**Hand-over after the visit to the storage-yard group**

They park caravans and boat trailers in tight rows and shunt them by hand. They want a small remote-controlled, battery-driven tracked trailer mover that drives under the drawbar, takes the nose of the trailer and moves it. With other yards and dealers we expect 1,500 a year.

**What it must do**
- Move a 1,500 kg trailer up a 10% slope, with up to 300 kg of nose weight on the machine.
- Make at least 10 m/min with that load, with a slower speed for the last metre. A full pull lasts ten minutes at most.
- Turn freely under the trailer, and follow ground that tilts by 8 degrees either way against the drawbar.
- Work for half an hour of usual shunting. A flat battery is changed in the yard without tools.
- Stop and hold on the slope when the operator lets go or the radio link drops. Range 20 m.
- Live outdoors on gravel and wet grass, IP54.

**What it must fit**
- The brackets already on their trailers take a tongue 70 mm wide and 6 mm thick with a 15 mm hole, its top 295 mm above level ground. An 8 mm linch pin, 47 mm behind that hole, locks it.
- Their van shelves take 500 mm across by 450 mm deep. One person lifts it in, so 25 kg at most.

**Upkeep and money**

Their own workshop does the repairs with hand tools. Wear in the drive must be taken up from outside, without stripping the machine. They will pay about 1,200 euros each, ex works.

**Our side**

We are a maker of trailer accessories with a machine shop and a small assembly bench. At this volume moulds and extrusion dies pay; stamping and forging dies do not.

---

**1. What the trailer asks of the machine**

- Pull: 1,500 kg × 9.81 × (0.0995 for the slope + 0.02 for rolling) = 1.76 kN.
- Nose weight: 300 kg × 9.81 = 2.94 kN.
- Grip: with the machine's 0.21 kN on top, the tracks need a friction of 1.76 / 3.15 = 0.56.
- Torque: each track pulls 880 N at a drum pitch radius of 54.6 mm, so 48 N m. With 10% for track losses, 53 N m.

**2. Where two motors fit**

A motor of this power with gearbox and brake is 174 mm long and 62 mm across.

- In line with the drums, two motors and two 115 mm drums make 578 mm. The shelf gives 500.
- Across the machine, ahead of the drums, they add 62 mm to a length of 400. The shelf gives 450.
- Across the machine, inside the track loops, they add nothing to the length. Their tails reach into the body, and a chain outside the frame drives the drum.

I take the third. The machine is 445 mm wide over its side covers.

**3. Where the tower stands**

The tongue's height is given, but not that of its joint. The pull acts at the joint, so I put the ball low, at 197 mm.

With the tower 61 mm toward the panel end, 177 kg of nose weight would hold the full pull when the panel end leads. The price would be the other direction: there the machine would tip at 1.1 kN even with 300 kg on it, and could let a trailer run away. So the tower stands in the middle. With 300 kg on it, it holds 1.98 kN both ways before the machine tips, but the full pull takes at least 264 kg.

**4. A joint that turns and tilts**

A plain vertical pivot turns, but 8 degrees of tilt would lift one end of the 248 mm track contact by 35 mm. A 36 mm chromed ball in an acetal seat does both. Under the nose weight its seat pressure is 2,940 N / 696 mm² = 4.2 MPa. It moves 11 degrees, and at 12 the tower's foot lands flat on the socket's rim.

The tongue is 6 mm S355, because the bracket says 6. With full pull and nose weight the load acts 59 mm ahead of the tower's axis, 34 mm beyond the tube: 2,940 N × 34 mm / 419 mm³ = about 240 MPa, of 355.

The socket's base slides under the lips of the body's deck. A 30 mm round key takes the pull at 1,760 N / (30 × 2.2 mm) = 27 MPa.

**5. Tracks without a track factory**

A track with its own cord and drive lugs needs winding equipment that we don't have. I buy two timing belts per track, 66 teeth at 12.7 mm, and vulcanise a natural-rubber tread on their backs. The belts bring cord and accurate teeth.

One extrusion die then makes all four 27-tooth aluminium drums. Between the belts runs a smooth path with a rib, which guides the track on drums and rollers.

Four 28 mm rollers a side carry the lower run. If a stone puts a whole side on one roller, its outer bearing takes 0.91 kN, against 1.46 kN static.

**6. Drive, figured through**

| | Needed | Given |
|---|---|---|
| Drum torque | 53 N m | 0.36 × 130 × 0.8 × 1.5 × 0.97 = 54 N m |
| Gearbox | 36 N m, 52 at peak | 60 N m |
| Chain, size 420 | 75 N m / 30.5 mm = 2.5 kN at peak | 15.6 kN |
| Small sprocket's bearing | 1.3 kN at peak | 2.6 kN |
| Holding brake at the drum | 40 N m | 0.6 × 130 × 1.5 = 117 N m |

The chain pulls 1.7 kN at full pull, and the gearbox's shaft bears only 800 N. So the small sprocket runs in two bearings of its own, in a steel carrier and an aluminium bridge, and the gearbox only turns it.

On the drum shaft the chain alone puts 1.9 kN on the outer bearing, hence a 6004 there and a 6003 inside.

Turning on the spot under full nose weight needs about 0.6 × 3,150 N × 0.248 m / 4 = 117 N m about the vertical. That is 434 N a track, or 24 N m a drum.

**7. Frame and body**

The body is one 6063 extrusion with deck channel, screw ports, tray slots and battery guides in its section. One die replaces a welded box and its brackets, which the price needs. Motor tails and cross bars lie below the tray; board and battery lie above it.

Two 25 mm aluminium bars run through the body to the outer frame plates. Under the full nose weight alone each bar carries 0.42 kN at each end on 127 mm, 53 N m, which gives 35 MPa; the full pull shifts the load up to 110 mm toward one bar and at most triples that, to about 105 of 240 MPa. The inner plate is alike above and below the axles, so one part serves both sides.

**8. Battery, control and leads**

The 25.9 V, 5 Ah pack holds 130 Wh. At a mean of 10 A it lasts half an hour; when both motors draw their rated 300 W, 13 minutes. It slides in from the rear against a foam gasket, and a turn latch holds it.

At full pull each motor turns 50 W into heat: 50 W × 600 s / 390 J/K = 77 K in ten minutes. A thermal cut-out guards it.

The power button itself cuts the drives and sets the brakes. A watchdog does the same 0.2 s after the controller's last pulse, which it sends only while the radio link holds.

Motor leads of 2.5 mm² rise through grommets in the tray. Slack under the tray lets it be drawn out 150 mm to reach the plugs. No cable crosses the tower joint.

**9. Making**

- Extruded, then machined: body and drums.
- Moulded: end caps, side covers, battery case, handset shells and hatch, with draft; also skids and key mat.
- Pressed on their belts: tracks.
- Laser-cut, then bored, milled or bent where needed: frame plates, motor carriers, tray, bracket, tabs, latch, socket base, tongue and lug.
- Turned: shafts, axles, rollers, spacers, bars, ball joint and tower foot. Drive shafts, idler axles and small sprockets are also milled, and the sprockets' teeth hardened.
- Sawn: the tower's tube, and motor bridges and jack blocks, which are then milled.
- Etched and fitted with their components: both circuit boards.
- Die-cut: gaskets, motor seals and foils.
- Welded: socket to base; tower from foot, tube, lug and tongue.
- Bought: gearmotors, belts, bearings, chains, large sprockets, cells, connectors, switches and linch pin.

**10. Assembly**

1. Put the cross bars through the body and screw on the inner frames.
2. Slide on the rollers, then drums and track together.
3. Close each side with its outer plate, the gearmotor already on it.
4. Tension the track with the jack screws. Fit sprockets and chain, slide the motor back until the chain is taut, and clamp it.
5. Fit skids, tabs and side covers.
6. Slide in the socket's base, then fit key, seat, ball and ring.
7. Slide in the tray, plug the leads and close the caps.
8. Fit battery, latch and tower.

For service, four screws free each side cover, and the chain lies behind it. The jack screws are then turned from the rear with a straight key.

**11. Check against the brief**

- 1,500 kg up 10%: **missed** with less than 264 kg of nose weight, where the machine tips first, whichever end leads. From 264 kg up, the torque exceeds the need by only 1 N m, on assumed efficiencies and track losses: not shown. They are to be measured, and a larger chain reduction must give a reserve, at the cost of some speed. The grip that it needs, 0.56 at 300 kg and 0.63 at 264 kg, is to be tested on gravel and wet grass. Handbooks give tracks about 0.5 on loose gravel, so I expect a miss there even at 300 kg, and ask the yards what ground their slopes have and how light their noses are. From that, track contact, ball height and lugs must be reworked.
- 300 kg nose weight: the tongue stands at 240 of 355 MPa when the trailer pulls toward the pin. That is static, beside a weld: jolts and fatigue are to be worked out, and the tube widened if they call for it. With the pull reversed, or full pull at less nose weight, its stress depends on how the bracket grips it: to be tested.
- 10 m/min loaded: 11.6 at the motors' rated 6,600 rpm; to be tested with a nearly flat battery, whose voltage sags. The slow speed is set by the controller.
- Ten-minute full pull: motor heating to be tested.
- Turning and 8 degrees of tilt: met at the joint, endless and 11 degrees.
- Half an hour of shunting: to be tested; it rests on the 10 A mean.
- Battery change without tools: met, the latch turns by hand.
- Stop and hold: whichever end is uphill, the brakes hold with a nose weight of at least 1,464 N × 197 / 123.8 − 212 N = 2.12 kN, or 216 kg; **missed** with a lighter nose, where the machine tips. Grip, the jolt of a sudden stop and loss of link are to be tested. On loose gravel, at a grip of 0.5, the braked tracks slide below 1,464 N / 0.5 − 212 N = 2.72 kN, or 277 kg. To keep lighter noses off slopes where they can't hold, the controller must get a slope sensor and a load sensor under the ball seat; how they catch a trailer that goes down first is to be worked out.
- Range of 20 m and IP54: to be tested.
- Bracket: met, 70 × 6 mm with a 15 mm hole, the 8 mm pin 47 mm behind it, tongue top at 295 mm with the tower upright.
- Shelf: met, 445 × 400 mm.
- 25 kg: to be weighed. The budget is 21.6 kg, but the pieces add up to an estimated 24.7 with the handset, and the slope and load sensors come on top. To stay under 25, the frame plates must be lightened.
- Wear taken up from outside: **missed** as worded. The outer jack screws and the chains lie under the side covers, held by four screws each; nothing else comes off. The covers must get plugged openings for the keys and for a lever to the motor; their seals are to be worked out.
- Repairs with hand tools: met for opening the machine, tensioning it and changing a track; **missed** for the bearings, which need a press. So we sell drums on their shafts or axles, rollers and small sprockets with their bearings fitted, and the workshop exchanges them whole.
- 1,200 euros: not costed; quotes must be in before dies and moulds are ordered. The shared drum die, common inner plate, bought belts and single body extrusion serve it.

A weak spot I accept: a new track means taking off the outer frame with its motor. Two stay open. The inner plates' ears, which guide the track's edge, stand only 13 mm above hard ground, and 1 mm where the 12 mm lugs sink in: they must be cut back. Steering hard during a full pull uphill would exceed the drive's peak, with 53 + 24 = 77 N m against 75. The larger chain reduction must cover that too; until then, turns belong on the level.

Open points, not yet in the model that follows:
- Slope and load sensors: they hold up its release.
- Cover openings: due before the moulds are cut.
- Track contact, ball height, lugs, chain reduction, ears and lighter frame plates: to be settled before release.

design.py (build123d, millimetres) builds the pieces and their assembly, and ends with product, the parts list, where each made piece names the folder of its shop programs. Its other words: bodies: what moves as one, the first standing still; joins: how the copies of a body hold; joints: a tree, each at 0 in the pose drawn; after: joints that move first; holds_by: the pair that keeps a setting, or hand, or load; loose: taken away before the rest moves; stops: copies that meet at the end of a range; couples: gears, screws, belts and cables; rolls: how it runs on the floor; cables: drawn only; order: each copy with the way it comes from, and how far; show: about six seconds of the product at work; comes_out: pulls right out; along: threaded on before the wire is fixed; carries: the load of its use; yearly: how many are made in a year; spec: the ratings, loads, sizes and flows of such a product; turn: leaves its place by turning; drives: what moves each axis; tools: tool points with their payload. Part 1 of 4:

FILE: design.py
"""Robot Trolley RT1500 RS G5: a tracked, remote-controlled trailer mover with its handset. The panel end faces -y."""

import functools
import math

from build123d import *


UP = (Align.CENTER, Align.CENTER, Align.MIN)
DOWN = (Align.CENTER, Align.CENTER, Align.MAX)
SIDES = (-1, 1)
DRAFT, LEAD_IN = 1, 0.5
CLEAR = {3: 3.4, 4: 4.5, 5: 5.5, 6: 6.6, 8: 9}  # clearance holes
TAP_DRILL, TAP_RUNOUT = {4: 3.3, 5: 4.2, 6: 5, 8: 6.8}, 4
SUNK = 2.24  # head of an ISO 10642 screw, in diameters

# Track: a tread with a row of four lugs over every second tooth, on two timing belts ISO 5296 330 H 200
AXLE_Z = 70
TRACK_X, TRACK_W = 135, 140
TOOTH_PITCH, TRACK_TEETH, DRUM_TEETH = 12.7, 66, 27
PITCH_R = DRUM_TEETH * TOOTH_PITCH / (2 * math.pi)
WHEELBASE = (TRACK_TEETH - DRUM_TEETH) * TOOTH_PITCH / 2
DRIVE_Y, IDLER_Y = -WHEELBASE / 2, WHEELBASE / 2
DRUM_R, BELT_R = 53.9, 58
TOOTH_H, TOOTH_TIP, TOOTH_FLANK = 2.3, 4.4, 20
LUG_TOPS = ((-60, -41), (-28, -10), (2, 20), (32, 60))
LUG_TIP, LUG_ROOT, LUG_SLOPE, LUG_BEVEL = 6, 13, 3.5, 5
SPLICE_ROW = 10  # the rows are odd in number, so two like rows meet here
TIMING_W, TIMING_BACK = 50.8, 2  # the cord lies in the back, and nylon fabric covers teeth and lands
PATH_W, PATH_R = TRACK_W - 2 * TIMING_W, DRUM_R - TOOTH_H - 0.2  # a smooth path for the rollers, between the belts
KEEL_W, KEEL_H, KEEL_FLANK = 10, 4, 10  # the rib on that path, by which drums and rollers guide the track

# Drums, shafts, rollers and bearings
DRUM_L, DRUM_RIM_R, DRUM_HUB_R, DRUM_HOLE = 115, 48.5, 19, 21
GROOVE_H, GROOVE_W, CREST_R = 2.95, 4.2, 1.6  # ISO 5294, pitch H: the round crests clear the roots of the belts' teeth
LANE_PLAY, KEEL_PLAY = 0.5, 0.3  # round the track's path and its rib
SPOKES, SPOKE_T = 6, 2.6
DRUM_SEAT, DRUM_RECESS, DRUM_COLLAR, SEAT_WAIST = 22, (28, 3), 26, (19, 34)  # H7 on g6
DRUM_SHIM, DRUM_KEY, KEY_RELIEF = (20, 28, 1.3), (6, 3.5, 50), 0.3  # DIN 988; DIN 6885: width, depth in the shaft, length
INNER_BEARING = (17, 22.8, 35, 10)  # 6003: bore, inner ring, outside, width
OUTER_BEARING = (20, 27.5, 42, 12)  # 6004
IDLER_BEARING = (15, 20.4, 32, 9)  # 6002
ROLLER_BEARING = (12, 15.8, 24, 6)  # 6901: 1.46 kN static, against 0.91 kN when one roller bears its whole side
PINION_BEARING = (25, 28.8, 37, 7)  # 6805: 2.6 kN static, against 1.3 kN at the drive's peak
SEAT_GRIP, BORE_GRIP, RING_PLAY, HUB_PLAY = 0.01, 0.01, 0.02, 0.03  # k6 or M7 for the ring that turns, g6 or H7 for the one that stands, g6 under the sprocket
SNAP_LAND, SNAP_T, SNAP_H = 2.1, 1.1, 2.2  # ISO 464 snap ring
IDLER_BORE = 28
SHAFT_COLLAR, END_FLOAT, SHAFT_TAP = (21.5, 1.5), 0.3, 14
AXLE_D, AXLE_FLATS, AXLE_SHOULDER, AXLE_NOSE = 16, 11, 61.9, 2.5
AXLE_ENDS, JACK_ATS = (69.5, 89), (65, 83)  # inward and outward of the drum's middle: a key passes on each side of the track
CIRCLIP, CIRCLIP_GROOVE = (14.3, 18.7, 1), 1.1  # DIN 471, 15 mm
JACK_L, JACK_BACK, JACK_SLOT = 40, 27, (-11, 12)
JACK_BLOCK, JACK_BLOCK_PITCH, SLOT_FELT = (30, 15, 19), 15, (15, 40, 3)
ROLLER_D, ROLLER_L, ROLLER_BORE, ROLLER_RELIEF, ROLLER_RING = 28, 121, 13, (21.5, 42), (12.1, 15, 1.2)
ROLLER_YS, ROLLER_CHAMFER, SPACER_D, SPACER_TAP = (-63, -30.5, 30.5, 63), 0.5, 12, 16
ROLLER_DROP = PATH_R - ROLLER_D / 2

# Track frames
BODY_HALF = 56
PLATE_T, OUTER_T, PLATE_R, OUTER_R, OUTER_X = 8, 6, 49, 48, 188
INNER_X = BODY_HALF + PLATE_T
FRAME_GAP, DRUM_X = OUTER_X - INNER_X, (OUTER_X + INNER_X) / 2
COVER_X, KEEL_AT = OUTER_X + OUTER_T, TRACK_X - DRUM_X
EAR_R, EAR_L = 57, 40
BAR_YS, BAR_D, BAR_HOLE, BAR_TAP = (-54, 53), 25, 25.2, 20
BAR_SPIGOT, BAR_SPIGOT_L, BAR_PLAY = 18, 5.5, 0.05
BAR_SHIM = (18, 25, 0.5)  # DIN 988, picked in steps of 0.1 to suit the body's width
BAR_SEAL, BAR_GLAND, GLAND_SQUEEZE = (24.5, 2), 30.5, 0.2  # a cone presses each O-ring on the body and on its bar
MOTOR_SEAL, SEAL_SHIM, MOTOR_GLAND = (51, 66, 4), (52.2, 65, 1), (66.6, 3.8)  # a foam ring, stuck on a DIN 988 shim that the motor's can pushes along their pocket
SEAL_SHIM_X = BODY_HALF + MOTOR_GLAND[1] - SEAL_SHIM[2]
RAIL_YS, RAIL_RISE, RAIL_TAP, RAIL_DRILL = (-92, 72), 18, 9.3, 11
SKID_T, SKID_NOSE, SKID_OUT = 3, (12, 1.2), 10.6  # a shoe under the outer plate's edge, 0.6 over the teeth; its ends thin out
SKID_WEB, SKID_WEB_XS, SKID_SCREW_XS, SKID_SCREW_R = 9.5, (46, 114), (52, 108), 43
SKID_RIB, SKID_RIB_XS, SKID_PLAY = 1.8, (60, 73, 87, 100), 0.5

# Gearmotor and chain drive, ISO 10190 size 420
GEARBOX, MOTOR_CAN, BRAKE = (62, 79), (52, 80), (47, 15)
GEARBOX_PILOT, GEARBOX_PCD, GEARBOX_TAP, GEARBOX_SEAT = (40, 2.5), 52, 12, (10, 3)
MOTOR_SHAFT, MOTOR_SHOULDER, PLANET_CARRIER, MOTOR_HOLE = (15, 30), (17, 3), (30, 3), 53
CHAIN_PITCH, CHAIN_LINKS, CHAIN_ROLLER, CHAIN_INSIDE = 12.7, 32, 7.77, 6.35
LINK_H, LINK_WAIST, LINK_T, CHAIN_PIN, CHAIN_W = 11.8, 9, 1.5, 3.96, 14.75
BIG_TEETH, SMALL_TEETH, SPROCKET_T, SPROCKET_TIP, SPROCKET_BEVEL, SPROCKET_ROOT = 15, 10, 5.8, 2.5, (3.5, 1), 0.6
BIG_HUB, HUB_NOSE, SMALL_HUB, SMALL_BORE = (38, 18), 1.5, 27.5, 15.2  # the gearbox's shaft stands free in the small sprocket's bore, and only turns it
BIG_KEY, SMALL_KEY, SMALL_KEYWAY = (6, 3.5, BIG_HUB[1]), (5, 3, 25), (5.1, 0.5)  # DIN 6885, two in each hub
CHAIN_X, CHAIN_CENTRES, TAKE_UP = 202.3, 123.3, 4  # the motor slides 1 forward to take the chain on, and 3 back as it wears
MOTOR_Y = DRIVE_Y + CHAIN_CENTRES
SLIDE_Y, SLIDE_PLAY = MOTOR_Y + TAKE_UP / 4, 0.4
CARRIER_T, CARRIER_BOSS, CARRIER_ARM, CARRIER_NOSE = 6, 41, (26, 90), (-39, 34, 30)  # the nose: from, to, width
CLAMP_PITCH, CARRIER_SCREW_AT, DOWEL = (15, 77), (-34, 9.5), (5, 16)
BRIDGE_L, BRIDGE_FOOT, BRIDGE_LEG, BRIDGE_LIP = 48, (44, 4), (30, 33.2), 34
BRIDGE_ROOF, BRIDGE_SLOPE = 16.5, ((33.2, 19.3), (27, 22.4), (19, 24.5))  # it follows the cover
GEARBOX_X = OUTER_X - CARRIER_T
TAIL_X = GEARBOX_X - GEARBOX[1] - MOTOR_CAN[1] - BRAKE[1]
SHOULDER_X = GEARBOX_X + MOTOR_SHOULDER[1]
SMALL_X0, SMALL_X1 = SHOULDER_X + END_FLOAT, COVER_X + BRIDGE_ROOF + PINION_BEARING[3]
SMALL_KEY_X = SHOULDER_X + (MOTOR_SHAFT[1] - SMALL_KEY[2]) / 2
HUB_X0 = OUTER_X - SNAP_LAND - SNAP_T + OUTER_BEARING[3]
HUB_X1 = HUB_X0 + BIG_HUB[1]
SHAFT_X0, SHAFT_END_X = INNER_X + END_FLOAT + SNAP_LAND + SNAP_T - INNER_BEARING[3], HUB_X1 - END_FLOAT
JOURNAL_X0, JOURNAL_X1 = SHAFT_X0 + INNER_BEARING[3], HUB_X0 - OUTER_BEARING[3]
SEAT_X0, SEAT_X1 = DRUM_X - DRUM_L / 2 + DRUM_RECESS[1], DRUM_X + DRUM_L / 2 - END_FLOAT
DRUM_KEY_X, WAIST_X = SEAT_X1 - DRUM_KEY[2] - 4, SEAT_X0 + 18
END_WASHER, BAR_WASHER = (6.6, 25, 3.5), (8.4, 24, 2)

# Side cover and guide tabs: radius from the cover's middle line, height over the outer plate
COVER_STRAIGHT, COVER_WALL = WHEELBASE, 2.5
COVER_OUTSIDE = dict(rim=[(49.3, 0), (48.9, 13.5), (41.6, 13.5), (41, 17.5)], crown=(30, 24.8), label=[(17.5, 28.5), (16.3, 28.5), (15.3, 27.5), (0, 27.5)], blends=(1.5, 1.2, 3, 5, 1.2, 1.2))
COVER_INSIDE = dict(rim=[(46.85, -1), (46.5, 11), (39.2, 11), (38.6, 16.2)], crown=(29, 22.4), label=[(17.5, 25.9), (16.3, 25), (0, 25)], blends=())
COVER_SCREWS = (80, 82)
COVER_SEAT, COVER_BORE, COVER_BOSS, COVER_POST, COVER_EDGE = 15, 9, 13, 8.6, 1
TAB_Y, TAB_T, TAB_NECK, TAB_TOP = 70, 1.5, 16, 76
TAB_WING, TAB_FLARE, TAB_WING_FROM = 6, 25, 51
TAB_FACE, TAB_RUN = 12, 47
TAB_FOOT, TAB_SCREW_R, TAB_SCREW_PITCH = (27, 33, 43.5), 38.5, 16
POCKET_W, POCKET_R, POCKET_H = 32, 50, 18

# Body: an extrusion; x across, y the height over the floor
BODY_L, BODY_FLOOR, BODY_WALL, BODY_CORNER = 309, 38, 4, 3
WING_LOW, WING_X, WING_ARC, WING_R, WING_WALL = 148, 95, (39, 89.5), 86, 3
DECK_Z, LIP_X, LIP_FLAT, SLOT_X, SLOT_H = 164, 40, 50, 50.4, 4.6
FLUTES, FLUTE_FROM, FLUTE_STEP, FLUTE_W, FLUTE_DEEP = 6, 21, 3.3, 2.2, 0.7
TOP_PORT, LOW_PORT = (52, 158), (51, 44)
PORT_D, PORT_BOSS, PORT_SLIT, PORT_TAP = 3.3, 4.6, 2, 14
RAIL, RIB_T, RIB_L, TRAY_PLAY = (9, 10), 2.5, 5, 0.4
GUIDE_X, GUIDE_Z, KEEPER_X, KEEPER_Z = 37, 148, 20, 155.5  # battery guides
WING_CHAMBER = ((58, 162), (54, 164))
LAMP_Y, LAMP_HOLE = 135, 8.2
DECK_SCREW_X, DECK_SCREW_L = 45.5, 8
DECK_KEY, DECK_KEY_SUNK, DECK_KEY_HOLE = (13, 30, 6), 2.2, 30.2  # a DIN 7349 washer, sunk in the deck and standing in the base plate, takes the pull

# End caps: x across, y the height over the floor, z the depth from the body's end
GASKET_T, GASKET_GAP = 1.2, 0.8
CAP_Y = BODY_L / 2 + GASKET_GAP
CAP_WALL, CAP_PROUD, CAP_EDGE, RECESS_EDGE, LEDGE_EDGE, GRILLE_EDGE = 2.5, 0.7, 2, 0.7, 0.8, 1.5
CAP_HALF, CAP_FLANGE, CAP_CORNER = 54.8, (55.8, 7), 5
CAP_DEPTH, CAP_APEX, CAP_R_UP, CAP_R_ACROSS = 41, 104, 135, 200
CAP_BORE, CAP_TOP_SEAT, CAP_LOW_SEAT, CAP_SCALLOP = 14, 3.5, 10, 13
SEALING_WASHER, SEALING_GAP = (4, 7.6, 1), 0.8
CAP_COLLAR, CAP_FOOT, CAP_FOOT_AT, GASKET_STEP = 7, (4.8, 2.2), (48.9, 51.7), 49.5  # stops that set the gasket's squeeze
CAP_NOTCH, CAP_NOTCH_DEPTH, NOTCH_BLEND = ((60, 110), (48, 120), (48, 131), (60, 140)), 11, 1.5
BAND_ZS, BAND, BAND_DEEP = (54, 71, 87), (82, 6), 0.6
BEZEL, BEZEL_R = 18, 8
PANEL_LEAN, PANEL_FOOT, PANEL_TOP = 12, (103, 35.5), 160
CHIN, GRILLE_FOOT, GRILLE_TOP = (91.4, 43.5), (162, 5), 173.5
WINDOWS, WINDOW, WINDOW_PITCH, WINDOW_Z = 5, (12, 5.4), 15.5, 168
AERIAL_R, AERIAL_TIP, AERIAL_EDGE = 11, 124, 1.5
FOIL, FOIL_T, FOIL_AT, FOIL_SUNK, FOIL_PLAY = (75, 54.5), 0.25, 2.5, 0.3, 0.4
CHARGE_PLACE, INDICATOR_PLACE, BUTTON_PLACE = (-22, 42), (-23, 17), (22, 17)  # across, and up the panel from its foot
PANEL_THREAD, INDICATOR_D, SOCKET_RING, DOME = 12, 3.6, (16, 4), (16, 2)
PANEL_HOLES = ((PANEL_THREAD, CHARGE_PLACE), (INDICATOR_D, INDICATOR_PLACE), (PANEL_THREAD, BUTTON_PLACE))
FITTING_L, INDICATOR_L, PANEL_NUT, SOCKET_MOUTH, BUNG_GRIP = 16, 10, (15, 2), 8, 0.4
PANEL_SEAL, PANEL_GLAND = (12, 14.4, 1), (15, 0.4)
FITTING_Z = FOIL_T + SEALING_GAP - PANEL_GLAND[1]
ROOM_STEP = (42, 147.5)
WING_ROOM = ((42.5, 163), (47, 167.3), (56.5, 167.3), (61.5, 162), (61.5, 150), (92.5, 150))
BAY_SEAT, BAY_SILL, BAY, BAY_Z = 23.5, (100.5, 105.5), (73.8, 44.7), 133.25
BAY_RIB, BAY_KEY = 1.4, (2.4, 2.2)  # a chute leads the battery to the tray; a tooth in its roof lets it in only lid up
LATCH_Z, LATCH_PAD, LATCH_DEPTH = 91, 18, 42
LATCH_INSERT, LATCH_BOSS = (4, 5, 8), (10, 11)
LATCH, LATCH_T, LATCH_PLAY = (20, 52), 3, 0.3
LATCH_BUSH, LATCH_WASHER, LATCH_RING, LATCH_GLAND = (4.3, 6, 3.2), (4.3, 12, 1), (9, 1.5), (8.6, 12.8, 1)
LATCH_SEAT = LATCH_DEPTH + LATCH_T - LATCH_BUSH[2]

# Tower: heights over the ball's centre, but those of the ball, the socket's top and its set screws over the floor
TOWER_Y, BALL_Z = 0, 197
TOWER_POSE = (3.7, 3.8, 1.5)
BASE, BASE_T = (100, 120), 4
SOCKET_D, SOCKET_BORE, SOCKET_TOP, SOCKET_FOOT = 60, 48, 213, (69, 4.5)
GRUB_Z, GRUBS, GRUB_L, GRUB_DOG = 206.5, 4, 10, 4
BALL_D, BALL_PLAY, BALL_FLAT, BALL_SWING, BALL_TRAVEL = 36, 0.06, 15.5, 12, 11
NECK_D, NECK_TOP, NECK_SWING = 24, 20.7, BALL_SWING + 1
STEM_D, STEM_TOP, STEM_GROOVE, STEM_PLAY, STEM_TAP = 20, 41, (17, 6.2), 0.05, 17
RING_D, RING_GROOVE, RING_GLAND, SEAT_HOLE, SEAT_RELIEF = 47.9, (40, 5.7), (40.2, 3.2), 20, 10
BALL_SEAL = (35.6, 2.5)
SOCKET_Z0, SOCKET_Z1, SEAT_TOP = DECK_Z + BASE_T - BALL_Z, SOCKET_TOP - BALL_Z, -RING_GLAND[1] / 2
TUBE_D, TUBE_WALL, FOOT_TOP, FOOT_SPIGOT, FOOT_SCREW_Z = 50, 3, 35, 12, 27.5
FOOT_BEAD = (51.6, 31, 33)
TOWER_TOP, TOWER_T, LUG_T = 98, 6, 5
TOWER_W, TOWER_BACK, TOWER_WAIST, TOWER_NOSE, TOWER_NOSE_R, TOWER_HOLE = 70, 40, -20, -86, 24, 15
LUG_W, LUG_TOP, LUG_SHOULDER, LUG_BEAD, PIN_Y, PIN_HOLE = 28, 83, (46, 14), 8, 47, 8.5
PIN_D, PIN_L, PIN_HEAD, PIN_TAPER, PIN_EYE = 8, 40, (15, 11, 13), 5, 7
PIN_RING_R, PIN_WIRE, PIN_RING_REST = 23, 3, 7.2

# Tray, control board and battery
TRAY, TRAY_T, TRAY_TOP = (103, 310), 2, 111
GROMMET_AT, GROMMET = (28, -18), (19, 22, 26)  # bore, hole, outside: a motor's plug goes through
BOARD, BOARD_T, BOARD_Y, BOARD_LIFT = (92, 104), 1.6, -101, 4
BOARD_HOLES, STANDOFF_D, CLINCH_D = (83, 95), 4.2, 5.4
BOARD_TOP = TRAY_TOP + BOARD_LIFT + BOARD_T
HEAT_PAD, HEAT_PAD_AT = (30, 14, 5), (30.6, 28)  # one under each motor's bridge
LIVE_WINDOW, LIVE_WINDOW_Y = (28, 46), 21  # the tray is open under the fuse's blades and the pins of relay and battery plug
POWER_PLUG, POWER_PLUG_Y, POWER_PITCH, POWER_PIN, POWER_PIN_Y = (15.6, 30, 8.2), 51, 7.2, 2.7, 38
POWER_PLUG_XS = (-GROMMET_AT[0], GROMMET_AT[0])
BATTERY_PLUG, BATTERY_PLUG_Y, BATTERY_PITCH, BATTERY_PIN = (21, 42, 10.5), 55, 10.9, 3.8
SIGNAL_PLUG = (12.4, 5.8, 9.8)
SIGNAL_PLUGS = {"left brake": (-38, -20), "right brake": (38, -28), "rear lamp": (38, -20), "panel": (28, -47), "front lamp": (13, -47)}
CHARGE_PLUG, CHARGE_PLUG_AT, CHARGE_PITCH, CHARGE_PIN = (8, 8.5, 14), (-32, -45), 3.96, 1.7
AERIAL_PAD = (-2, -49)
BATTERY_LEAD, POWER_LEAD, BRAKE_LEAD, CHARGE_LEAD, LAMP_LEAD, PANEL_LEAD, AERIAL_WIRE = 4.5, 3.6, 3, 3.5, 3.2, 1.2, 1.2
LEAD_BEND = 3.5  # bend radius in diameters
UNDER_BAR_ZS, OVER_BAR_ZS, LOOP_TOP_Z, UNDER_TRAY_Z, LOW_RUN_Z, HIGH_RUN_Z, TOP_RUN_Z = (52, 47), (85, 89), 95, 99, 138, 145, 150
TAIL_LEAD_Z, TAIL_LEAD_PITCH, TAIL_RUN_X, SPREAD_YS = 78, 5, 5, (-35, -78)
BRAKE_RUN_X, SIDE_RUN_X, CAP_RUN_Y, LOOP_Y = 35.3, 41, -171, -105
BRACKET_W, BRACKET_T, BRACKET_FOOT, BRACKET_H, BRACKET_Y = 64, 2, 20, 33, 16
BRACKET_SCREW_X, BRACKET_SCREW_Y, BRACKET_CORNER, PLUG_WINDOW = 23, 2.5, 3, (20.6, 9.6)
PLUG, PLUG_FLANGE, PLUG_SCREW_X, PLUG_L = (20, 9), (40, 14, 3), 16, 13
PLUG_PITCH, PLUG_PINS, PLUG_PIN_L = 7.2, (3, 4.2), 10  # minus and plus differ
BATTERY_Z, BATTERY_NOSE, BATTERY_WALL, SOCKET_FLOAT = 133, 21.5, 2, 0.4
BATTERY_W, BATTERY_HALF, HEAD_W, HEAD_HALF = 72.6, 22, 78.6, 26
BAY_GASKET_T, BAY_GASKET_GAP = 4, 2.5  # thick enough to stay squeezed when the latch gives
HEAD_PROUD = 0.2  # the head's back is drafted, and meets the latch at its tip
HEAD_Y0, HEAD_Y1 = CAP_Y + BAY_SEAT + BAY_GASKET_GAP, CAP_Y + LATCH_DEPTH + HEAD_PROUD
KEY_GROOVE, GROOVE_WALL, LATCH_RAMP = (4.4, 2), 1.2, (2, 20)  # the ramp's depth and angle
FINGER_CUP, CUP_Y, CUP_WALL, CUP_DRAIN = (41.4, 17.4), HEAD_Y1 - 4.6, 2.4, 3
BATTERY_SCREW_X, BATTERY_SCREW_YS, BATTERY_SEAT, BATTERY_PILOT, BATTERY_DRAFT = 25, (32, 186.5), 4, (2.4, 11), 0.7
CELL_D, CELL_L, CELLS_ALONG, PACK_Y0, PACK_BOARD = 18.4, 65, 7, 42, 4
PACK_L, CELL_PAD, CELL_PAD_X = PACK_BOARD + CELLS_ALONG * CELL_D, (20, 120, 2.5), 16

# Handset: x along it, y up its face, z toward the user from the seam
HANDSET, HANDSET_CORNER_X, HANDSET_WALL, BACK_WALL = (136, 57), 62, 2, 2.4
HANDSET_FRONT, HANDSET_BACK, HANDSET_DRAFT = 9.1, 13, 4
HANDSET_STEP, HANDSET_RIM, HANDSET_CROWN, HANDSET_EDGE = 1.5, 3, 130, 2  # the front stands inside the back's rim, and its cheeks are crowned
HANDSET_AT, HANDSET_LEAN = (-143, -208.6, 29.6), 28
HANDSET_SEAM = (7, 0.3)  # a fine step round the back: how far from the front, how deep
KEY_FOIL, KEY_FLOOR, KEY_BEVEL = (104, 46), 6.3, 35
KEYS, KEY_D = ((-30, 11.7), (-30, -11.7), (30, 11.7), (30, -11.7), (11.5, 0)), 13.5
KEY_RISE, KEY_CROWN = 3.4, 0.5
KEY_HOLLOW = (10.5, 2.75)
GAUGE, GAUGE_AT = (21, 5), (0, -12)
KEY_BOARD, KEY_BOARD_T, MAT_T = (98, 43), 1.2, 1
KEY_PIN_X, KEY_PIN_D, KEY_POSTS = 45, 2.5, ((-43, 16), (-43, -16), (43, 16), (43, -16), (0, 18), (0, -18))
HANDSET_SCREWS, HANDSET_SEAT = (115, 24), 4
AAA, AAA_NUB, AAA_PITCH = (10.3, 44.3), (3.7, 1.2), 11.2  # IEC LR03
CELL_HOLDER, CELL_HOLDER_AT, CELL_SEAT = (53, 24.6, 11.5), (-16.5, 0), 1.2
HATCH, HATCH_OPENING, HATCH_LEDGE, HATCH_PLAY = (73, 33), (55, 27), 1.8, 0.2
HATCH_SCREW_X, HATCH_INSERT, HATCH_BOSS = 31.5, (3, 4, 4), (7.6, 6.5)
MAT_Z = KEY_FLOOR - HANDSET_WALL - MAT_T


def tan(degrees):
    return math.tan(math.radians(degrees))


def outline(points, radius=0):
    """A sketch of a polygon with rounded corners."""
    with BuildSketch() as sketch:
        with BuildLine():
            Polyline(*points, close=True)
        make_face()
        if radius:
            fillet(sketch.vertices(), radius)
    return sketch.sketch


def half_section(points):
    """A profile of (radius, z) points, to be revolved about Z."""
    return Plane.XZ * outline(points)


def disc(d, z=0, at=((0, 0),)):
    """Circles at height z."""
    with BuildSketch(Plane.XY.offset(z)) as sketch:
        with Locations(*at):
            Circle(d / 2)
    return sketch.sketch


def pad(width, height, radius, z=0, at=((0, 0),)):
    """Rounded rectangles at height z."""
    with BuildSketch(Plane.XY.offset(z)) as sketch:
        with Locations(*at):
            RectangleRounded(width, height, radius)
    return sketch.sketch


def hexagon(across_flats, z=0):
    with BuildSketch(Plane.XY.offset(z)) as sketch:
        RegularPolygon(across_flats / 2, 6, major_radius=False)
    return sketch.sketch


def oblong(width, z=0):
    """A hole or pocket in which the motor slides."""
    with BuildSketch(Plane.XY.offset(z)) as sketch:
        with Locations((SLIDE_Y, 0)):
            SlotCenterToCenter(TAKE_UP, width)
    return sketch.sketch


def both_sides(*points):
    return [(side * x, y) for x, y in points for side in SIDES]


def corners(width, height):
    return both_sides((width / 2, height / 2), (width / 2, -height / 2))


# ---------------------------------------------------------------- track


def on_track(s):
    """The place at length s along the pitch line, from the front over the top: on the line of the axles, with +X outward."""
    quarter, s = PITCH_R * math.pi / 2, s % (TRACK_TEETH * TOOTH_PITCH)
    run = min(max(s - quarter, 0), WHEELBASE)
    back = min(max(s - 3 * quarter - WHEELBASE, 0), WHEELBASE)
    return Location((DRIVE_Y + run - back, 0), 180 - math.degrees((s - run - back) / PITCH_R))


def make_lug_row():
    """Four tapered lugs; the outer two are bevelled at the track's edges."""
    edge, foot = TRACK_W / 2, BELT_R - 1
    with BuildPart() as row:
        extrude(outline([(foot, -LUG_ROOT / 2), (AXLE_Z, -LUG_TIP / 2), (AXLE_Z, LUG_TIP / 2), (foot, LUG_ROOT / 2)]), edge, both=True)
        with BuildSketch(Plane.XZ):
            for low, high in LUG_TOPS:
                first = [(foot, -edge), (AXLE_Z - LUG_BEVEL, -edge)] if low == LUG_TOPS[0][0] else [(foot, low - LUG_SLOPE)]
                last = [(AXLE_Z - LUG_BEVEL, edge), (foot, edge)] if high == LUG_TOPS[-1][1] else [(foot, high + LUG_SLOPE)]
                Polygon(*first, (AXLE_Z, low), (AXLE_Z, high), *last, align=None)
        extrude(amount=LUG_ROOT, both=True, mode=Mode.INTERSECT)
    return row.part


def tooth_outline(height, tip):
    """A belt tooth or a drum's groove, pointing inward from the drum's rim."""
    half = [(r, tip / 2 + (r - DRUM_R + height) * tan(TOOTH_FLANK)) for r in (DRUM_R - height, DRUM_R + 0.5)]
    return outline([(r, -y) for r, y in half] + half[::-1])


def racetrack(profile, straight):
    """A profile of radius and z, drawn on YZ, run along two straights and round both ends."""
    at_end = Pos(straight / 2) * profile
    with BuildPart() as solid:
        revolve(at_end, Axis((straight / 2, 0, 0), (0, 0, -1)), 180)
        extrude(at_end, straight / 2, dir=(-1, 0, 0))
        extrude(at_end.mirror(Plane.XZ), straight / 2, dir=(-1, 0, 0))
        mirror(about=Plane.YZ)
    return solid.part


def keel_section(r, play=0):
    """The (radius, z) corners of the track's rib, or of a groove for it, from radius r inward."""
    root, height = KEEL_W / 2 + play, KEEL_H + play
    tip = root - height * tan(KEEL_FLANK)
    return [(r, -root), (r - height, -tip), (r - height, tip), (r, root)]


@functools.cache
def track_path():
    path = PATH_W / 2
    return racetrack(Plane.YZ * outline([(BELT_R - 1, -path), (PATH_R, -path), *keel_section(PATH_R), (PATH_R, path), (BELT_R - 1, path)]), WHEELBASE)


@functools.cache
def inside_the_teeth():
    tooth = tooth_outline(TOOTH_H, TOOTH_TIP)
    with BuildSketch() as room:
        SlotCenterToCenter(WHEELBASE, 2 * DRUM_R)
        with Locations(*[on_track(k * TOOTH_PITCH) for k in range(TRACK_TEETH)]):
            add(tooth, mode=Mode.SUBTRACT)
    return room.sketch


@functools.cache
def track_outside():
    row = make_lug_row()
    rows = (row, row.rotate(Axis.X, 180))
    with BuildPart() as tread:
        with BuildSketch():
            SlotCenterToCenter(WHEELBASE, 2 * BELT_R)
        extrude(amount=TRACK_W / 2, both=True)
        add([lug for k in range(TRACK_TEETH // 2) for lug in (on_track(2 * k * TOOTH_PITCH) * rows[(k + (k < SPLICE_ROW)) % 2]).solids()])
    return tread.part


def make_timing_belt():
    inside = inside_the_teeth()
    with BuildPart() as belt:
        with BuildSketch():
            SlotCenterToCenter(WHEELBASE, 2 * (DRUM_R + TIMING_BACK))
            add(inside, mode=Mode.SUBTRACT)
        extrude(amount=TIMING_W / 2, both=True)
    return belt.part


def make_track():
    """Natural rubber, vulcanised on the buffed backs of its two belts and between them."""
    with BuildPart() as track:
        add(track_outside())
        with BuildSketch():
            SlotCenterToCenter(WHEELBASE, 2 * (DRUM_R + TIMING_BACK))
        extrude(amount=TRACK_W / 2, both=True, mode=Mode.SUBTRACT)
        add(track_path())
    return track.part


# ---------------------------------------------------------------- drums, shafts and rollers


@functools.cache
def drum_section():
    """One die for all four drums: toothed rim, spokes and hub."""
    groove = tooth_outline(GROOVE_H, GROOVE_W)
    with BuildSketch() as voids:
        Circle(DRUM_RIM_R)
        Circle(DRUM_HUB_R, mode=Mode.SUBTRACT)
        with PolarLocations(DRUM_RIM_R / 2, SPOKES):
            Rectangle(DRUM_RIM_R + 2, SPOKE_T, mode=Mode.SUBTRACT)
        fillet(voids.vertices(), 2)
    with BuildSketch() as section:
        Circle(DRUM_R)
        with PolarLocations(0, DRUM_TEETH):
            add(groove, mode=Mode.SUBTRACT)
        fillet([corner for corner in section.vertices() if math.hypot(corner.X, corner.Y) > DRUM_R - GROOVE_H / 2], CREST_R)
        add(voids.sketch, mode=Mode.SUBTRACT)
        Circle(DRUM_HOLE / 2, mode=Mode.SUBTRACT)
    return section.sketch


def lane_section():
    """Turned into each drum: the teeth give way to the track's path, and its rib runs in a gap of the rim."""
    r, half = PATH_R - LANE_PLAY, PATH_W / 2 + LANE_PLAY
    return [(radius, KEEL_AT + z) for radius, z in [(DRUM_R + 1, -half), (r, -half), *keel_section(r, KEEL_PLAY), (r, half), (DRUM_R + 1, half)]]


def keyway_reach(shaft_d, key):
    """From the axis to the roof of the hub's keyway."""
    return shaft_d / 2 + key[0] - key[1] + KEY_RELIEF


def drive_bore():
    """The (radius, z) corners of the drive drum's bore, from its inner end, which takes the shaft's collar."""
    end, r, (recess, deep) = DRUM_L / 2, DRUM_SEAT / 2, DRUM_RECESS
    return [(recess / 2, -end), (recess / 2, deep - end), (r + LEAD_IN, deep - end), (r, deep - end + LEAD_IN), (r, end)]


def make_drive_drum():
    """Keyed to its shaft; the end screw clamps it on the collar, through sprocket, bearing and shim."""
    end = DRUM_L / 2
    with BuildPart() as drum:
        extrude(drum_section(), end, both=True)
        revolve(half_section(lane_section()), mode=Mode.SUBTRACT)
        revolve(half_section([(0, -end), *drive_bore(), (0, end)]), mode=Mode.SUBTRACT)
        Box(keyway_reach(DRUM_SEAT, DRUM_KEY), DRUM_KEY[0], DRUM_L, align=(Align.MIN, Align.CENTER, Align.CENTER), mode=Mode.SUBTRACT)
    return drum.part


def idler_bore(side):
    """The (radius, z) corners of one half of the idler drum's bore, from its end to the middle."""
    end, seat, width = DRUM_L / 2, (IDLER_BEARING[2] - BORE_GRIP) / 2, IDLER_BEARING[3]
    return [(r, side * z) for r, z in [(seat + LEAD_IN, end), (seat, end - LEAD_IN), (seat, end - width), (IDLER_BORE / 2, end - width), (IDLER_BORE / 2, 0)]]


def make_idler_drum():
    with BuildPart() as drum:
        extrude(drum_section(), DRUM_L / 2, both=True)
        revolve(half_section(lane_section()), mode=Mode.SUBTRACT)
        for side in SIDES:
            revolve(half_section([(0, side * DRUM_L / 2), *idler_bore(side), (0, 0)]), mode=Mode.SUBTRACT)
    return drum.part


def key_places(shaft_d, key, x0):
    """The floors of two opposite keyseats on a shaft along Z, at their middles."""
    _, depth, length = key
    return [Plane((side * (shaft_d / 2 - depth), 0, x0 + length / 2), x_dir=(0, 0, 1), z_dir=(side, 0, 0)).location for side in SIDES]


def keyseat(width, length):
    with BuildSketch() as seat:
        SlotOverall(length, width)
    return seat.sketch


def shaft_waist():
    """The (radius, z) corners of the relief between the two lands of the drum's seat."""
    r, (waist, length) = DRUM_SEAT / 2, SEAT_WAIST
    return [(r, WAIST_X), (waist / 2, WAIST_X + DRUM_SEAT - waist), (waist / 2, WAIST_X + length - DRUM_SEAT + waist), (r, WAIST_X + length)]


def make_drive_shaft():
    """Turned for its two bearings, the drum and the sprocket; z is the distance from the machine's middle."""
    inner, outer, hub, seat = (INNER_BEARING[0] + SEAT_GRIP) / 2, (OUTER_BEARING[0] + SEAT_GRIP) / 2, (OUTER_BEARING[0] - HUB_PLAY) / 2, (DRUM_SEAT - RING_PLAY) / 2
    (nose, nose_l), (width, _, length) = SHAFT_COLLAR, BIG_KEY
    with BuildPart() as shaft:
        revolve(half_section([(0, SHAFT_X0), (inner - LEAD_IN, SHAFT_X0), (inner, SHAFT_X0 + LEAD_IN), (inner, JOURNAL_X0), (nose / 2, JOURNAL_X0), (nose / 2, JOURNAL_X0 + nose_l),
                              (DRUM_COLLAR / 2, JOURNAL_X0 + nose_l), (DRUM_COLLAR / 2, SEAT_X0), (seat, SEAT_X0), (seat, SEAT_X1 - LEAD_IN), (seat - LEAD_IN, SEAT_X1), (outer, SEAT_X1),
                              (outer, HUB_X0 - LEAD_IN), (hub, HUB_X0), (hub, SHAFT_END_X - LEAD_IN), (hub - LEAD_IN, SHAFT_END_X), (0, SHAFT_END_X)]))
        revolve(half_section(shaft_waist()), mode=Mode.SUBTRACT)
        extrude(key_places(DRUM_SEAT, DRUM_KEY, DRUM_KEY_X)[1] * keyseat(DRUM_KEY[0], DRUM_KEY[2]), DRUM_KEY[0], mode=Mode.SUBTRACT)
        for place in key_places(OUTER_BEARING[0], BIG_KEY, HUB_X0):
            extrude(place * keyseat(width, length + width), width, mode=Mode.SUBTRACT)
        extrude(disc(6, SHAFT_END_X), -SHAFT_TAP, mode=Mode.SUBTRACT)  # M6
        extrude(disc(TAP_DRILL[6], SHAFT_END_X), -SHAFT_TAP - TAP_RUNOUT, mode=Mode.SUBTRACT)
    return shaft.part


def axle_end(side):
    """The (radius, z) corners of the idler axle's inner (-1) or outer (+1) half; the bearing floats between shoulder and circlip."""
    seat, inside, near = (IDLER_BEARING[0] - RING_PLAY) / 2, DRUM_L / 2 - IDLER_BEARING[3] - END_FLOAT, DRUM_L / 2 + END_FLOAT
    far, end, nose = near + CIRCLIP_GROOVE, AXLE_ENDS[side > 0], (LEAD_IN, AXLE_NOSE)[side > 0]
    return [(r, side * z) for r, z in [(AXLE_D / 2, inside), (seat, inside), (seat, near), (CIRCLIP[0] / 2, near), (CIRCLIP[0] / 2, far), (seat, far), (seat, end - nose), (seat - nose, end), (0, end)]]


def make_idler_axle():
    """Its flats slide in the plates' slots; a jack screw runs through each end."""
    with BuildPart() as axle:
        revolve(half_section(axle_end(1) + axle_end(-1)[::-1]))
        with Locations(*[(0, a * (AXLE_FLATS + AXLE_D) / 2, b * (AXLE_SHOULDER + AXLE_D)) for a in SIDES for b in SIDES]):
            Box(AXLE_D, AXLE_D, 2 * AXLE_D, mode=Mode.SUBTRACT)
        with Locations(*[Plane((0, 0, side * at), z_dir=(1, 0, 0)) for side, at in zip(SIDES, JACK_ATS)]):
            Cylinder(5 / 2, 2 * AXLE_D, mode=Mode.SUBTRACT)  # M5
    return axle.part


def make_jack_block():
    """It stands on the outer plate and takes the outer jack screw's tip."""
    with BuildPart() as block:
        Box(*JACK_BLOCK, align=UP)
        extrude(disc(6, 0, both_sides((JACK_BLOCK_PITCH / 2, 0))), JACK_BLOCK[2], mode=Mode.SUBTRACT)  # M6
    return block.part


def make_spacer():
    """Holds the frame plates apart; the lower four are the rollers' axles."""
    with BuildPart() as spacer:
        Cylinder((SPACER_D - RING_PLAY) / 2, FRAME_GAP)
        chamfer(spacer.edges().filter_by(GeomType.CIRCLE), LEAD_IN)
        for side in SIDES:
            extrude(disc(6, side * FRAME_GAP / 2), -side * SPACER_TAP, mode=Mode.SUBTRACT)  # M6
            extrude(disc(TAP_DRILL[6], side * FRAME_GAP / 2), -side * (SPACER_TAP + TAP_RUNOUT), mode=Mode.SUBTRACT)
    return spacer.part


def roller_groove():
    return [(r, KEEL_AT + z) for r, z in keel_section(ROLLER_D / 2, KEEL_PLAY)]


def make_roller():
    """It runs on two ball bearings; its groove takes the track's rib."""
    r, end, seat, width, (relief, deep) = ROLLER_D / 2, ROLLER_L / 2, (ROLLER_BEARING[2] - BORE_GRIP) / 2, ROLLER_BEARING[3], ROLLER_RELIEF
    half = [(r, end - ROLLER_CHAMFER), (r - ROLLER_CHAMFER, end), (seat + LEAD_IN, end), (seat, end - LEAD_IN), (seat, end - width), (relief / 2, end - width), (relief / 2, end - deep), (ROLLER_BORE / 2, end - deep)]
    with BuildPart() as roller:
        revolve(half_section(roller_groove() + half + [(radius, -z) for radius, z in reversed(half)]))
    return roller.part


def make_cross_bar():
    """Runs through the body and both track frames, and takes the tower's load to the outer plates."""
    spigot, shoulder, end = (BAR_SPIGOT - BAR_PLAY) / 2, OUTER_X - BAR_SHIM[2], OUTER_X + BAR_SPIGOT_L
    half = [(BAR_D / 2, shoulder - 2 * LEAD_IN), (BAR_D / 2 - LEAD_IN, shoulder), (spigot, shoulder), (spigot, end - LEAD_IN), (spigot - LEAD_IN, end), (0, end)]
    with BuildPart() as bar:
        revolve(half_section(half + [(r, -z) for r, z in reversed(half)]))
        for side in SIDES:
            extrude(disc(8, side * end), -side * BAR_TAP, mode=Mode.SUBTRACT)  # M8
            extrude(disc(TAP_DRILL[8], side * end), -side * (BAR_TAP + TAP_RUNOUT), mode=Mode.SUBTRACT)
    return bar.part


# ---------------------------------------------------------------- frame plates: x along the machine, y from the axles' height

SPACER_HOLES = [(y, -ROLLER_DROP) for y in ROLLER_YS] + [(y, ROLLER_DROP) for y in ROLLER_YS[1:-1]]
SPACER_ROWS = [(y, side * ROLLER_DROP) for y in ROLLER_YS for side in SIDES]
RAIL_HOLES = [(y, side * RAIL_RISE) for y in RAIL_YS for side in SIDES]
TAB_HOLES = [(a * TAB_Y + b * TAB_SCREW_PITCH / 2, TAB_SCREW_R) for a in SIDES for b in SIDES]
JACK_BLOCK_Y = IDLER_Y - JACK_BACK - JACK_BLOCK[0] / 2
JACK_BLOCK_HOLES = [(JACK_BLOCK_Y + side * JACK_BLOCK_PITCH / 2, 0) for side in SIDES]
GEARBOX_HOLES = [at for side in SIDES for at in ((side * GEARBOX_PCD / 2, 0), (0, side * GEARBOX_PCD / 2))]
BAR_HOLES, COVER_HOLES, CLAMP_HOLES = [(y, 0) for y in BAR_YS], corners(*COVER_SCREWS), corners(*CLAMP_PITCH)
CARRIER_HOLES, DOWEL_HOLES = ([(y, side * up) for side in SIDES] for y, up in (CARRIER_SCREW_AT, (0, CLAMP_PITCH[1] / 2)))
SKID_HOLES = both_sides(*[(y, -SKID_SCREW_R) for y in SKID_SCREW_XS])
INNER_BORES = ((INNER_BEARING[2] + RING_PLAY, [(DRIVE_Y, 0)]), (BAR_HOLE, BAR_HOLES))
OUTER_BORES = ((OUTER_BEARING[2] + RING_PLAY, [(DRIVE_Y, 0)]), (BAR_SPIGOT, BAR_HOLES))


@functools.cache
def plate_outline(inner):
    """The inner one has ears that guide the track's edge, and its slot is open to the rear for the jack screw's key; the outer one has slots for the carrier's boss, screws and dowels."""
    start, end = (-JACK_BACK, 2 * PLATE_R) if inner else JACK_SLOT
    motor = oblong(MOTOR_HOLE if inner else CARRIER_BOSS + SLIDE_PLAY)
    with BuildSketch() as plate:
        SlotCenterToCenter(WHEELBASE, 2 * (PLATE_R if inner else OUTER_R))
        add(motor, mode=Mode.SUBTRACT)
        with Locations((IDLER_Y + (start + end) / 2, 0)):
            RectangleRounded(end - start, AXLE_FLATS + 0.3, 2, mode=Mode.SUBTRACT)
        if inner:
            fillet(plate.vertices().group_by(Axis.X)[-1], 2)
            with Locations(*both_sides((TAB_Y, 0))):
                RectangleRounded(EAR_L, 2 * EAR_R, 5)
        else:
            for at, length, width in ((DOWEL_HOLES, CLAMP_PITCH[0] + TAKE_UP, CLEAR[6]), (CARRIER_HOLES, TAKE_UP, CLEAR[5])):
                with Locations((SLIDE_Y, 0)), Locations(*at):
                    SlotCenterToCenter(length, width, mode=Mode.SUBTRACT)
    return plate.sketch


def make_inner_plate():
    """Alike above and below the axles, so that it serves left and right; z = 0 lies on the body, with the seals and the spacers' screws."""
    with BuildPart() as plate:
        extrude(plate_outline(True), PLATE_T)
        for d, at in INNER_BORES:
            with Locations(Plane.XY.offset(PLATE_T)), Locations(*at):
                CounterSinkHole(d / 2, d / 2 + LEAD_IN, counter_sink_angle=90)
        extrude(disc(CLEAR[5], 0, RAIL_HOLES), PLATE_T, mode=Mode.SUBTRACT)
        extrude(oblong(MOTOR_GLAND[0]), MOTOR_GLAND[1], mode=Mode.SUBTRACT)
        for d, mouth, at in ((BAR_HOLE, BAR_GLAND, BAR_HOLES), (CLEAR[6], SUNK * 6, SPACER_ROWS)):
            with Locations(*[Plane((x, y, 0), z_dir=(0, 0, -1)) for x, y in at]):
                CounterSinkHole(d / 2, mouth / 2, counter_sink_angle=90)
    return plate.part


def make_outer_plate():
    """The right one; z = 0 faces the drums and carries the gearmotor; chain, tabs, skid and cover lie on the other face."""
    with BuildPart() as plate:
        extrude(plate_outline(False), OUTER_T)
        for d, at in OUTER_BORES:
            with Locations(*[Plane((x, y, 0), z_dir=(0, 0, -1)) for x, y in at]):
                CounterSinkHole(d / 2, d / 2 + LEAD_IN, counter_sink_angle=90)
        extrude(disc(4, 0, TAB_HOLES + COVER_HOLES + SKID_HOLES), OUTER_T, mode=Mode.SUBTRACT)  # M4
        with Locations(*[Plane((x, y, OUTER_T)) for x, y in SPACER_HOLES], *[Plane((x, y, 0), z_dir=(0, 0, -1)) for x, y in JACK_BLOCK_HOLES]):
            CounterSinkHole(CLEAR[6] / 2, SUNK * 6 / 2, counter_sink_angle=90)
    return plate.part


def make_left_outer_plate():
    with BuildPart() as plate:
        add(make_outer_plate())
        mirror(about=Plane.XZ, mode=Mode.REPLACE)
    return plate.part

def make_skid():
    """A stone lifts the track's edge against this shoe, and not against plate or cover; z = 0 lies on the outer plate"""
    (nose, tip), (first, last), end = SKID_NOSE, SKID_WEB_XS, WHEELBASE / 2
    half = [(end, -OUTER_R), (end, -OUTER_R - tip), (end - nose, -OUTER_R - SKID_T)]
    shoe = outline([(-x, y) for x, y in half] + half[::-1])
    with BuildPart() as skid:
        extrude(shoe, SKID_OUT, taper=DRAFT / 2)
        extrude(shoe, -OUTER_T, taper=DRAFT / 2)
        with BuildSketch() as webs:
            with Locations(*both_sides(((first + last) / 2, -OUTER_R - tip))):
                Rectangle(last - first, SKID_WEB + tip, align=(Align.CENTER, Align.MIN))
            fillet(webs.vertices().group_by(Axis.Y)[-1], 3)
        extrude(amount=SKID_T, taper=DRAFT)
        with BuildPart(mode=Mode.ADD):
            extrude(pad(SKID_RIB, SKID_WEB, 0.3, SKID_T, both_sides(*[(x, SKID_WEB / 2 - OUTER_R - 1) for x in SKID_RIB_XS])), SKID_OUT - SKID_T, taper=DRAFT)
            split(bisect_by=Plane((0, -OUTER_R, SKID_OUT - 0.5), z_dir=(0, -1, -1.3)))
        extrude(disc(CLEAR[4], 0, SKID_HOLES), SKID_T, mode=Mode.SUBTRACT)
    return skid.part


@functools.cache
def carrier_outline():
    front, rear, width = CARRIER_NOSE
    with BuildSketch() as carrier:
        Circle(GEARBOX[0] / 2)
        RectangleRounded(*CARRIER_ARM, 3)
        with Locations(((front + rear) / 2, 0)):
            RectangleRounded(rear - front, width, 3)
    return carrier.sketch


def make_motor_carrier():
    """The gearbox is screwed to it at z = 0. Its boss holds the small sprocket's inner bearing, and slides in the outer plate to tension the chain."""
    seat, top, (pocket, deep) = PINION_BEARING[2] + RING_PLAY, CARRIER_T + OUTER_T, GEARBOX_SEAT
    with BuildPart() as carrier:
        extrude(carrier_outline(), CARRIER_T)
        Cylinder(CARRIER_BOSS / 2, top, align=UP)
        chamfer(carrier.edges().sort_by(Axis.Z)[-1], LEAD_IN)
        with Locations(Plane.XY.offset(top)):
            CounterSinkHole(seat / 2, seat / 2 + LEAD_IN, counter_sink_angle=90)
        extrude(disc(GEARBOX_PILOT[0]), MOTOR_SHOULDER[1], mode=Mode.SUBTRACT)
        extrude(disc(6, 0, CLAMP_HOLES), CARRIER_T, mode=Mode.SUBTRACT)  # M6
        extrude(disc(5, 0, CARRIER_HOLES), CARRIER_T, mode=Mode.SUBTRACT)  # M5
        extrude(disc(DOWEL[0] - BORE_GRIP, 0, DOWEL_HOLES), CARRIER_T, mode=Mode.SUBTRACT)
        extrude(disc(CLEAR[5], 0, GEARBOX_HOLES), CARRIER_T, mode=Mode.SUBTRACT)
        extrude(disc(pocket, CARRIER_T, GEARBOX_HOLES), -deep, mode=Mode.SUBTRACT)
    return carrier.part


@functools.cache
def bridge_section():
    """An arch over the chain; y is the height over the outer plate."""
    (toe, foot), (inside, outside) = BRIDGE_FOOT, BRIDGE_LEG
    half = [(inside, BRIDGE_ROOF), (inside, 0), (toe, 0), (toe, foot), (outside, foot), *BRIDGE_SLOPE]
    arch = outline(half + [(-x, y) for x, y in reversed(half)])
    with BuildSketch() as section:
        add(arch)
        fillet([section.vertices().sort_by_distance((*corner, 0))[0] for corner in both_sides(half[0])], 2.5)
    return section.sketch


def make_motor_bridge():
    """It holds the small sprocket's outer bearing; two dowels put that in line with the carrier's."""
    seat, floor, lip, top = (PINION_BEARING[2] + RING_PLAY) / 2, SMALL_X1 - COVER_X, BRIDGE_LIP / 2, BRIDGE_SLOPE[-1][1]
    with BuildPart() as bridge:
        extrude(bridge_section(), BRIDGE_L / 2, both=True)
        revolve(outline([(0, BRIDGE_ROOF), (seat + LEAD_IN, BRIDGE_ROOF), (seat, BRIDGE_ROOF + LEAD_IN), (seat, floor), (lip, floor), (lip, top), (0, top)]), Axis.Y, mode=Mode.SUBTRACT)
        for d, at in ((CLEAR[6], CLAMP_HOLES), (DOWEL[0] + RING_PLAY, DOWEL_HOLES)):
            with Locations(*[Plane((x, 0, z), z_dir=(0, 1, 0)) for z, x in at]):
                Cylinder(d / 2, BRIDGE_FOOT[1], align=UP, mode=Mode.SUBTRACT)
    return bridge.part


def pitch_radius(teeth):
    return CHAIN_PITCH / 2 / math.sin(math.pi / teeth)


def tip_radius(teeth):
    return round(pitch_radius(teeth) + SPROCKET_TIP)


@functools.cache
def sprocket_outline(teeth):
    """The teeth's form follows ISO 606: a seat for the roller between two curved flanks."""
    r, seat, wrap, flank = pitch_radius(teeth), CHAIN_ROLLER / 2 + 0.1, 130 - 90 / teeth, 0.14 * CHAIN_ROLLER * (teeth + 2)
    with BuildSketch() as gap:
        with BuildLine():
            root = CenterArc((r, 0), seat, 180, -wrap / 2)
            side = JernArc(root @ 1, root % 1, flank, math.degrees(1.5 * seat / flank))
            Polyline(side @ 1, (r + CHAIN_PITCH, 0), root @ 0)
        make_face()
        mirror(about=Plane.XZ)
    with BuildSketch() as wheel:
        Circle(tip_radius(teeth))
        with PolarLocations(0, teeth):
            add(gap.sketch, mode=Mode.SUBTRACT)
    return wheel.sketch


def sprocket_rim(teeth, hub):
    """The (radius, z) corners of a sprocket's disc, from its hub and back; z is the distance from the machine's middle."""
    tip, (rise, bevel) = tip_radius(teeth), SPROCKET_BEVEL
    half = [(hub / 2, SPROCKET_T / 2 + SPROCKET_ROOT), (hub / 2 + SPROCKET_ROOT, SPROCKET_T / 2), (tip - rise, SPROCKET_T / 2), (tip, SPROCKET_T / 2 - bevel)]
    return [(r, CHAIN_X - z) for r, z in half] + [(r, CHAIN_X + z) for r, z in reversed(half)]


def small_sprocket_ends():
    """The (radius, z) corners of its inner and its outer end, from the bore to the hub."""
    bore, journal, width = SMALL_BORE / 2, (PINION_BEARING[0] + SEAT_GRIP) / 2, PINION_BEARING[3]
    half = [(bore, 0), (journal - LEAD_IN, 0), (journal, LEAD_IN), (journal, width), (SMALL_HUB / 2, width)]
    return [[(r, end - side * z) for r, z in half] for side, end in zip(SIDES, (SMALL_X0, SMALL_X1))]


def make_small_sprocket():
    """It runs in two bearings of its own, which take all of the chain's pull; its teeth are hardened"""
    inner, outer = small_sprocket_ends()
    with BuildPart() as sprocket:
        revolve(half_section(inner + sprocket_rim(SMALL_TEETH, SMALL_HUB) + outer[::-1]))
        extrude(Pos(Z=SMALL_X0) * sprocket_outline(SMALL_TEETH), SMALL_X1 - SMALL_X0, mode=Mode.INTERSECT)
        extrude(pad(2 * keyway_reach(MOTOR_SHAFT[0], SMALL_KEY), *SMALL_KEYWAY, SMALL_X0), SMALL_X1 - SMALL_X0, mode=Mode.SUBTRACT)
    return sprocket.part


@functools.cache
def motor_seal_outline():
    with BuildSketch() as seal:
        Circle(MOTOR_SEAL[1] / 2)
        Circle(MOTOR_SEAL[0] / 2, mode=Mode.SUBTRACT)
    return seal.sketch


def make_motor_seal():
    with BuildPart() as seal:
        extrude(motor_seal_outline(), MOTOR_SEAL[2])
    return seal.part


# ---------------------------------------------------------------- side cover and guide tab


def pillow(rim, crown, label, blends):
    """The cover's form, from its profile; its corners are blended from the rim inward."""
    with BuildSketch(Plane.YZ) as profile:
        with BuildLine():
            Polyline(label[-1], (0, rim[0][1]), *rim)
            ThreePointArc(rim[-1], crown, label[0])
            Polyline(*label)
        make_face()
        for corner, radius in zip(rim[1:] + label, blends):
            fillet(profile.vertices().sort_by_distance(corner)[0], radius)
    return racetrack(profile.sketch, COVER_STRAIGHT)


@functools.cache
def cover_outside():
    screws, pockets = COVER_HOLES, both_sides((TAB_Y, POCKET_R - 8))
    with BuildPart() as cover:
        extrude(pad(POCKET_W, 16, 2, 0, pockets), POCKET_H, taper=DRAFT)
        extrude(disc(COVER_BOSS, COVER_SEAT - 3, screws), POCKET_H - COVER_SEAT + 3, taper=DRAFT)
        fillet(cover.edges().group_by(Axis.Z)[-1], COVER_EDGE)
        add(pillow(**COVER_OUTSIDE))
        extrude(disc(COVER_BORE, COVER_SEAT, screws), POCKET_H, taper=-DRAFT, mode=Mode.SUBTRACT)
        extrude(disc(CLEAR[4], 0, screws), POCKET_H, taper=-DRAFT, mode=Mode.SUBTRACT)
    return cover.part


@functools.cache
def cover_room():
    """The chain's room, with a pocket and a notch for each tab; the skid stands for its lower wall"""
    screws, deep = COVER_HOLES, POCKET_H - COVER_WALL + 1
    with BuildPart() as room:
        add(pillow(**COVER_INSIDE))
        extrude(pad(POCKET_W - 4, 16, 1, -1, both_sides((TAB_Y, POCKET_R - COVER_WALL - 8))), deep, taper=DRAFT)
        extrude(pad(TAB_NECK + 1.5, 8, 0.5, -1, both_sides((TAB_Y, POCKET_R - 3))), TAB_FACE + TAB_T + 1.5, taper=DRAFT)
        extrude(pad(WHEELBASE + 2 * SKID_PLAY, 8, 0.5, -1, [(0, -OUTER_R)]), COVER_INSIDE["rim"][1][1] + 1, taper=DRAFT)
        extrude(disc(COVER_POST, -1, screws), POCKET_H, taper=-DRAFT, mode=Mode.SUBTRACT)
        extrude(disc(COVER_BOSS, COVER_SEAT - COVER_WALL, screws), POCKET_H, taper=-DRAFT, mode=Mode.SUBTRACT)
    return room.part


def make_side_cover():
    with BuildPart() as cover:
        add(cover_outside())
        add(cover_room(), mode=Mode.SUBTRACT)
    return cover.part


def make_guide_tab():
    """A cranked strip on the outer plate; its edges flare away from the track."""
    t, foot_w, low, high = TAB_T, *TAB_FOOT
    with BuildPart() as tab:
        with BuildSketch(Plane.YZ) as crank:
            Polygon((low, 0), (TAB_RUN, 0), (TAB_RUN, TAB_FACE), (TAB_TOP, TAB_FACE), (TAB_TOP, TAB_FACE + t), (TAB_RUN - t, TAB_FACE + t), (TAB_RUN - t, t), (low, t), align=None)
            for y, z, radius in ((TAB_RUN, 0, 2 * t), (TAB_RUN - t, t, t), (TAB_RUN, TAB_FACE, t), (TAB_RUN - t, TAB_FACE + t, 2 * t)):
                fillet(crank.vertices().sort_by_distance((y, z, 0))[0], radius)
        extrude(amount=TAB_NECK / 2, both=True)
        extrude(pad(foot_w, high - low, 2, 0, [(0, (low + high) / 2)]), t)
        extrude(disc(CLEAR[4], 0, both_sides((TAB_SCREW_PITCH / 2, TAB_SCREW_R))), t, mode=Mode.SUBTRACT)
        with BuildSketch(Plane.XZ.offset(-TAB_TOP)):
            with BuildLine() as middle:
                bend = JernArc((TAB_NECK / 2, TAB_FACE + t / 2), (1, 0), 1.5 * t, TAB_FLARE)
                PolarLine(bend @ 1, TAB_WING, TAB_FLARE)
            trace(line_width=t)
            mirror(about=Plane.YZ)
        extrude(amount=TAB_TOP - TAB_WING_FROM)
    return tab.part


# ---------------------------------------------------------------- body


def on_wing(x, grow=0):
    """The point of the wing's arc over x."""
    return x, WING_ARC[1] + math.sqrt((WING_R + grow) ** 2 - (x - WING_ARC[0]) ** 2)
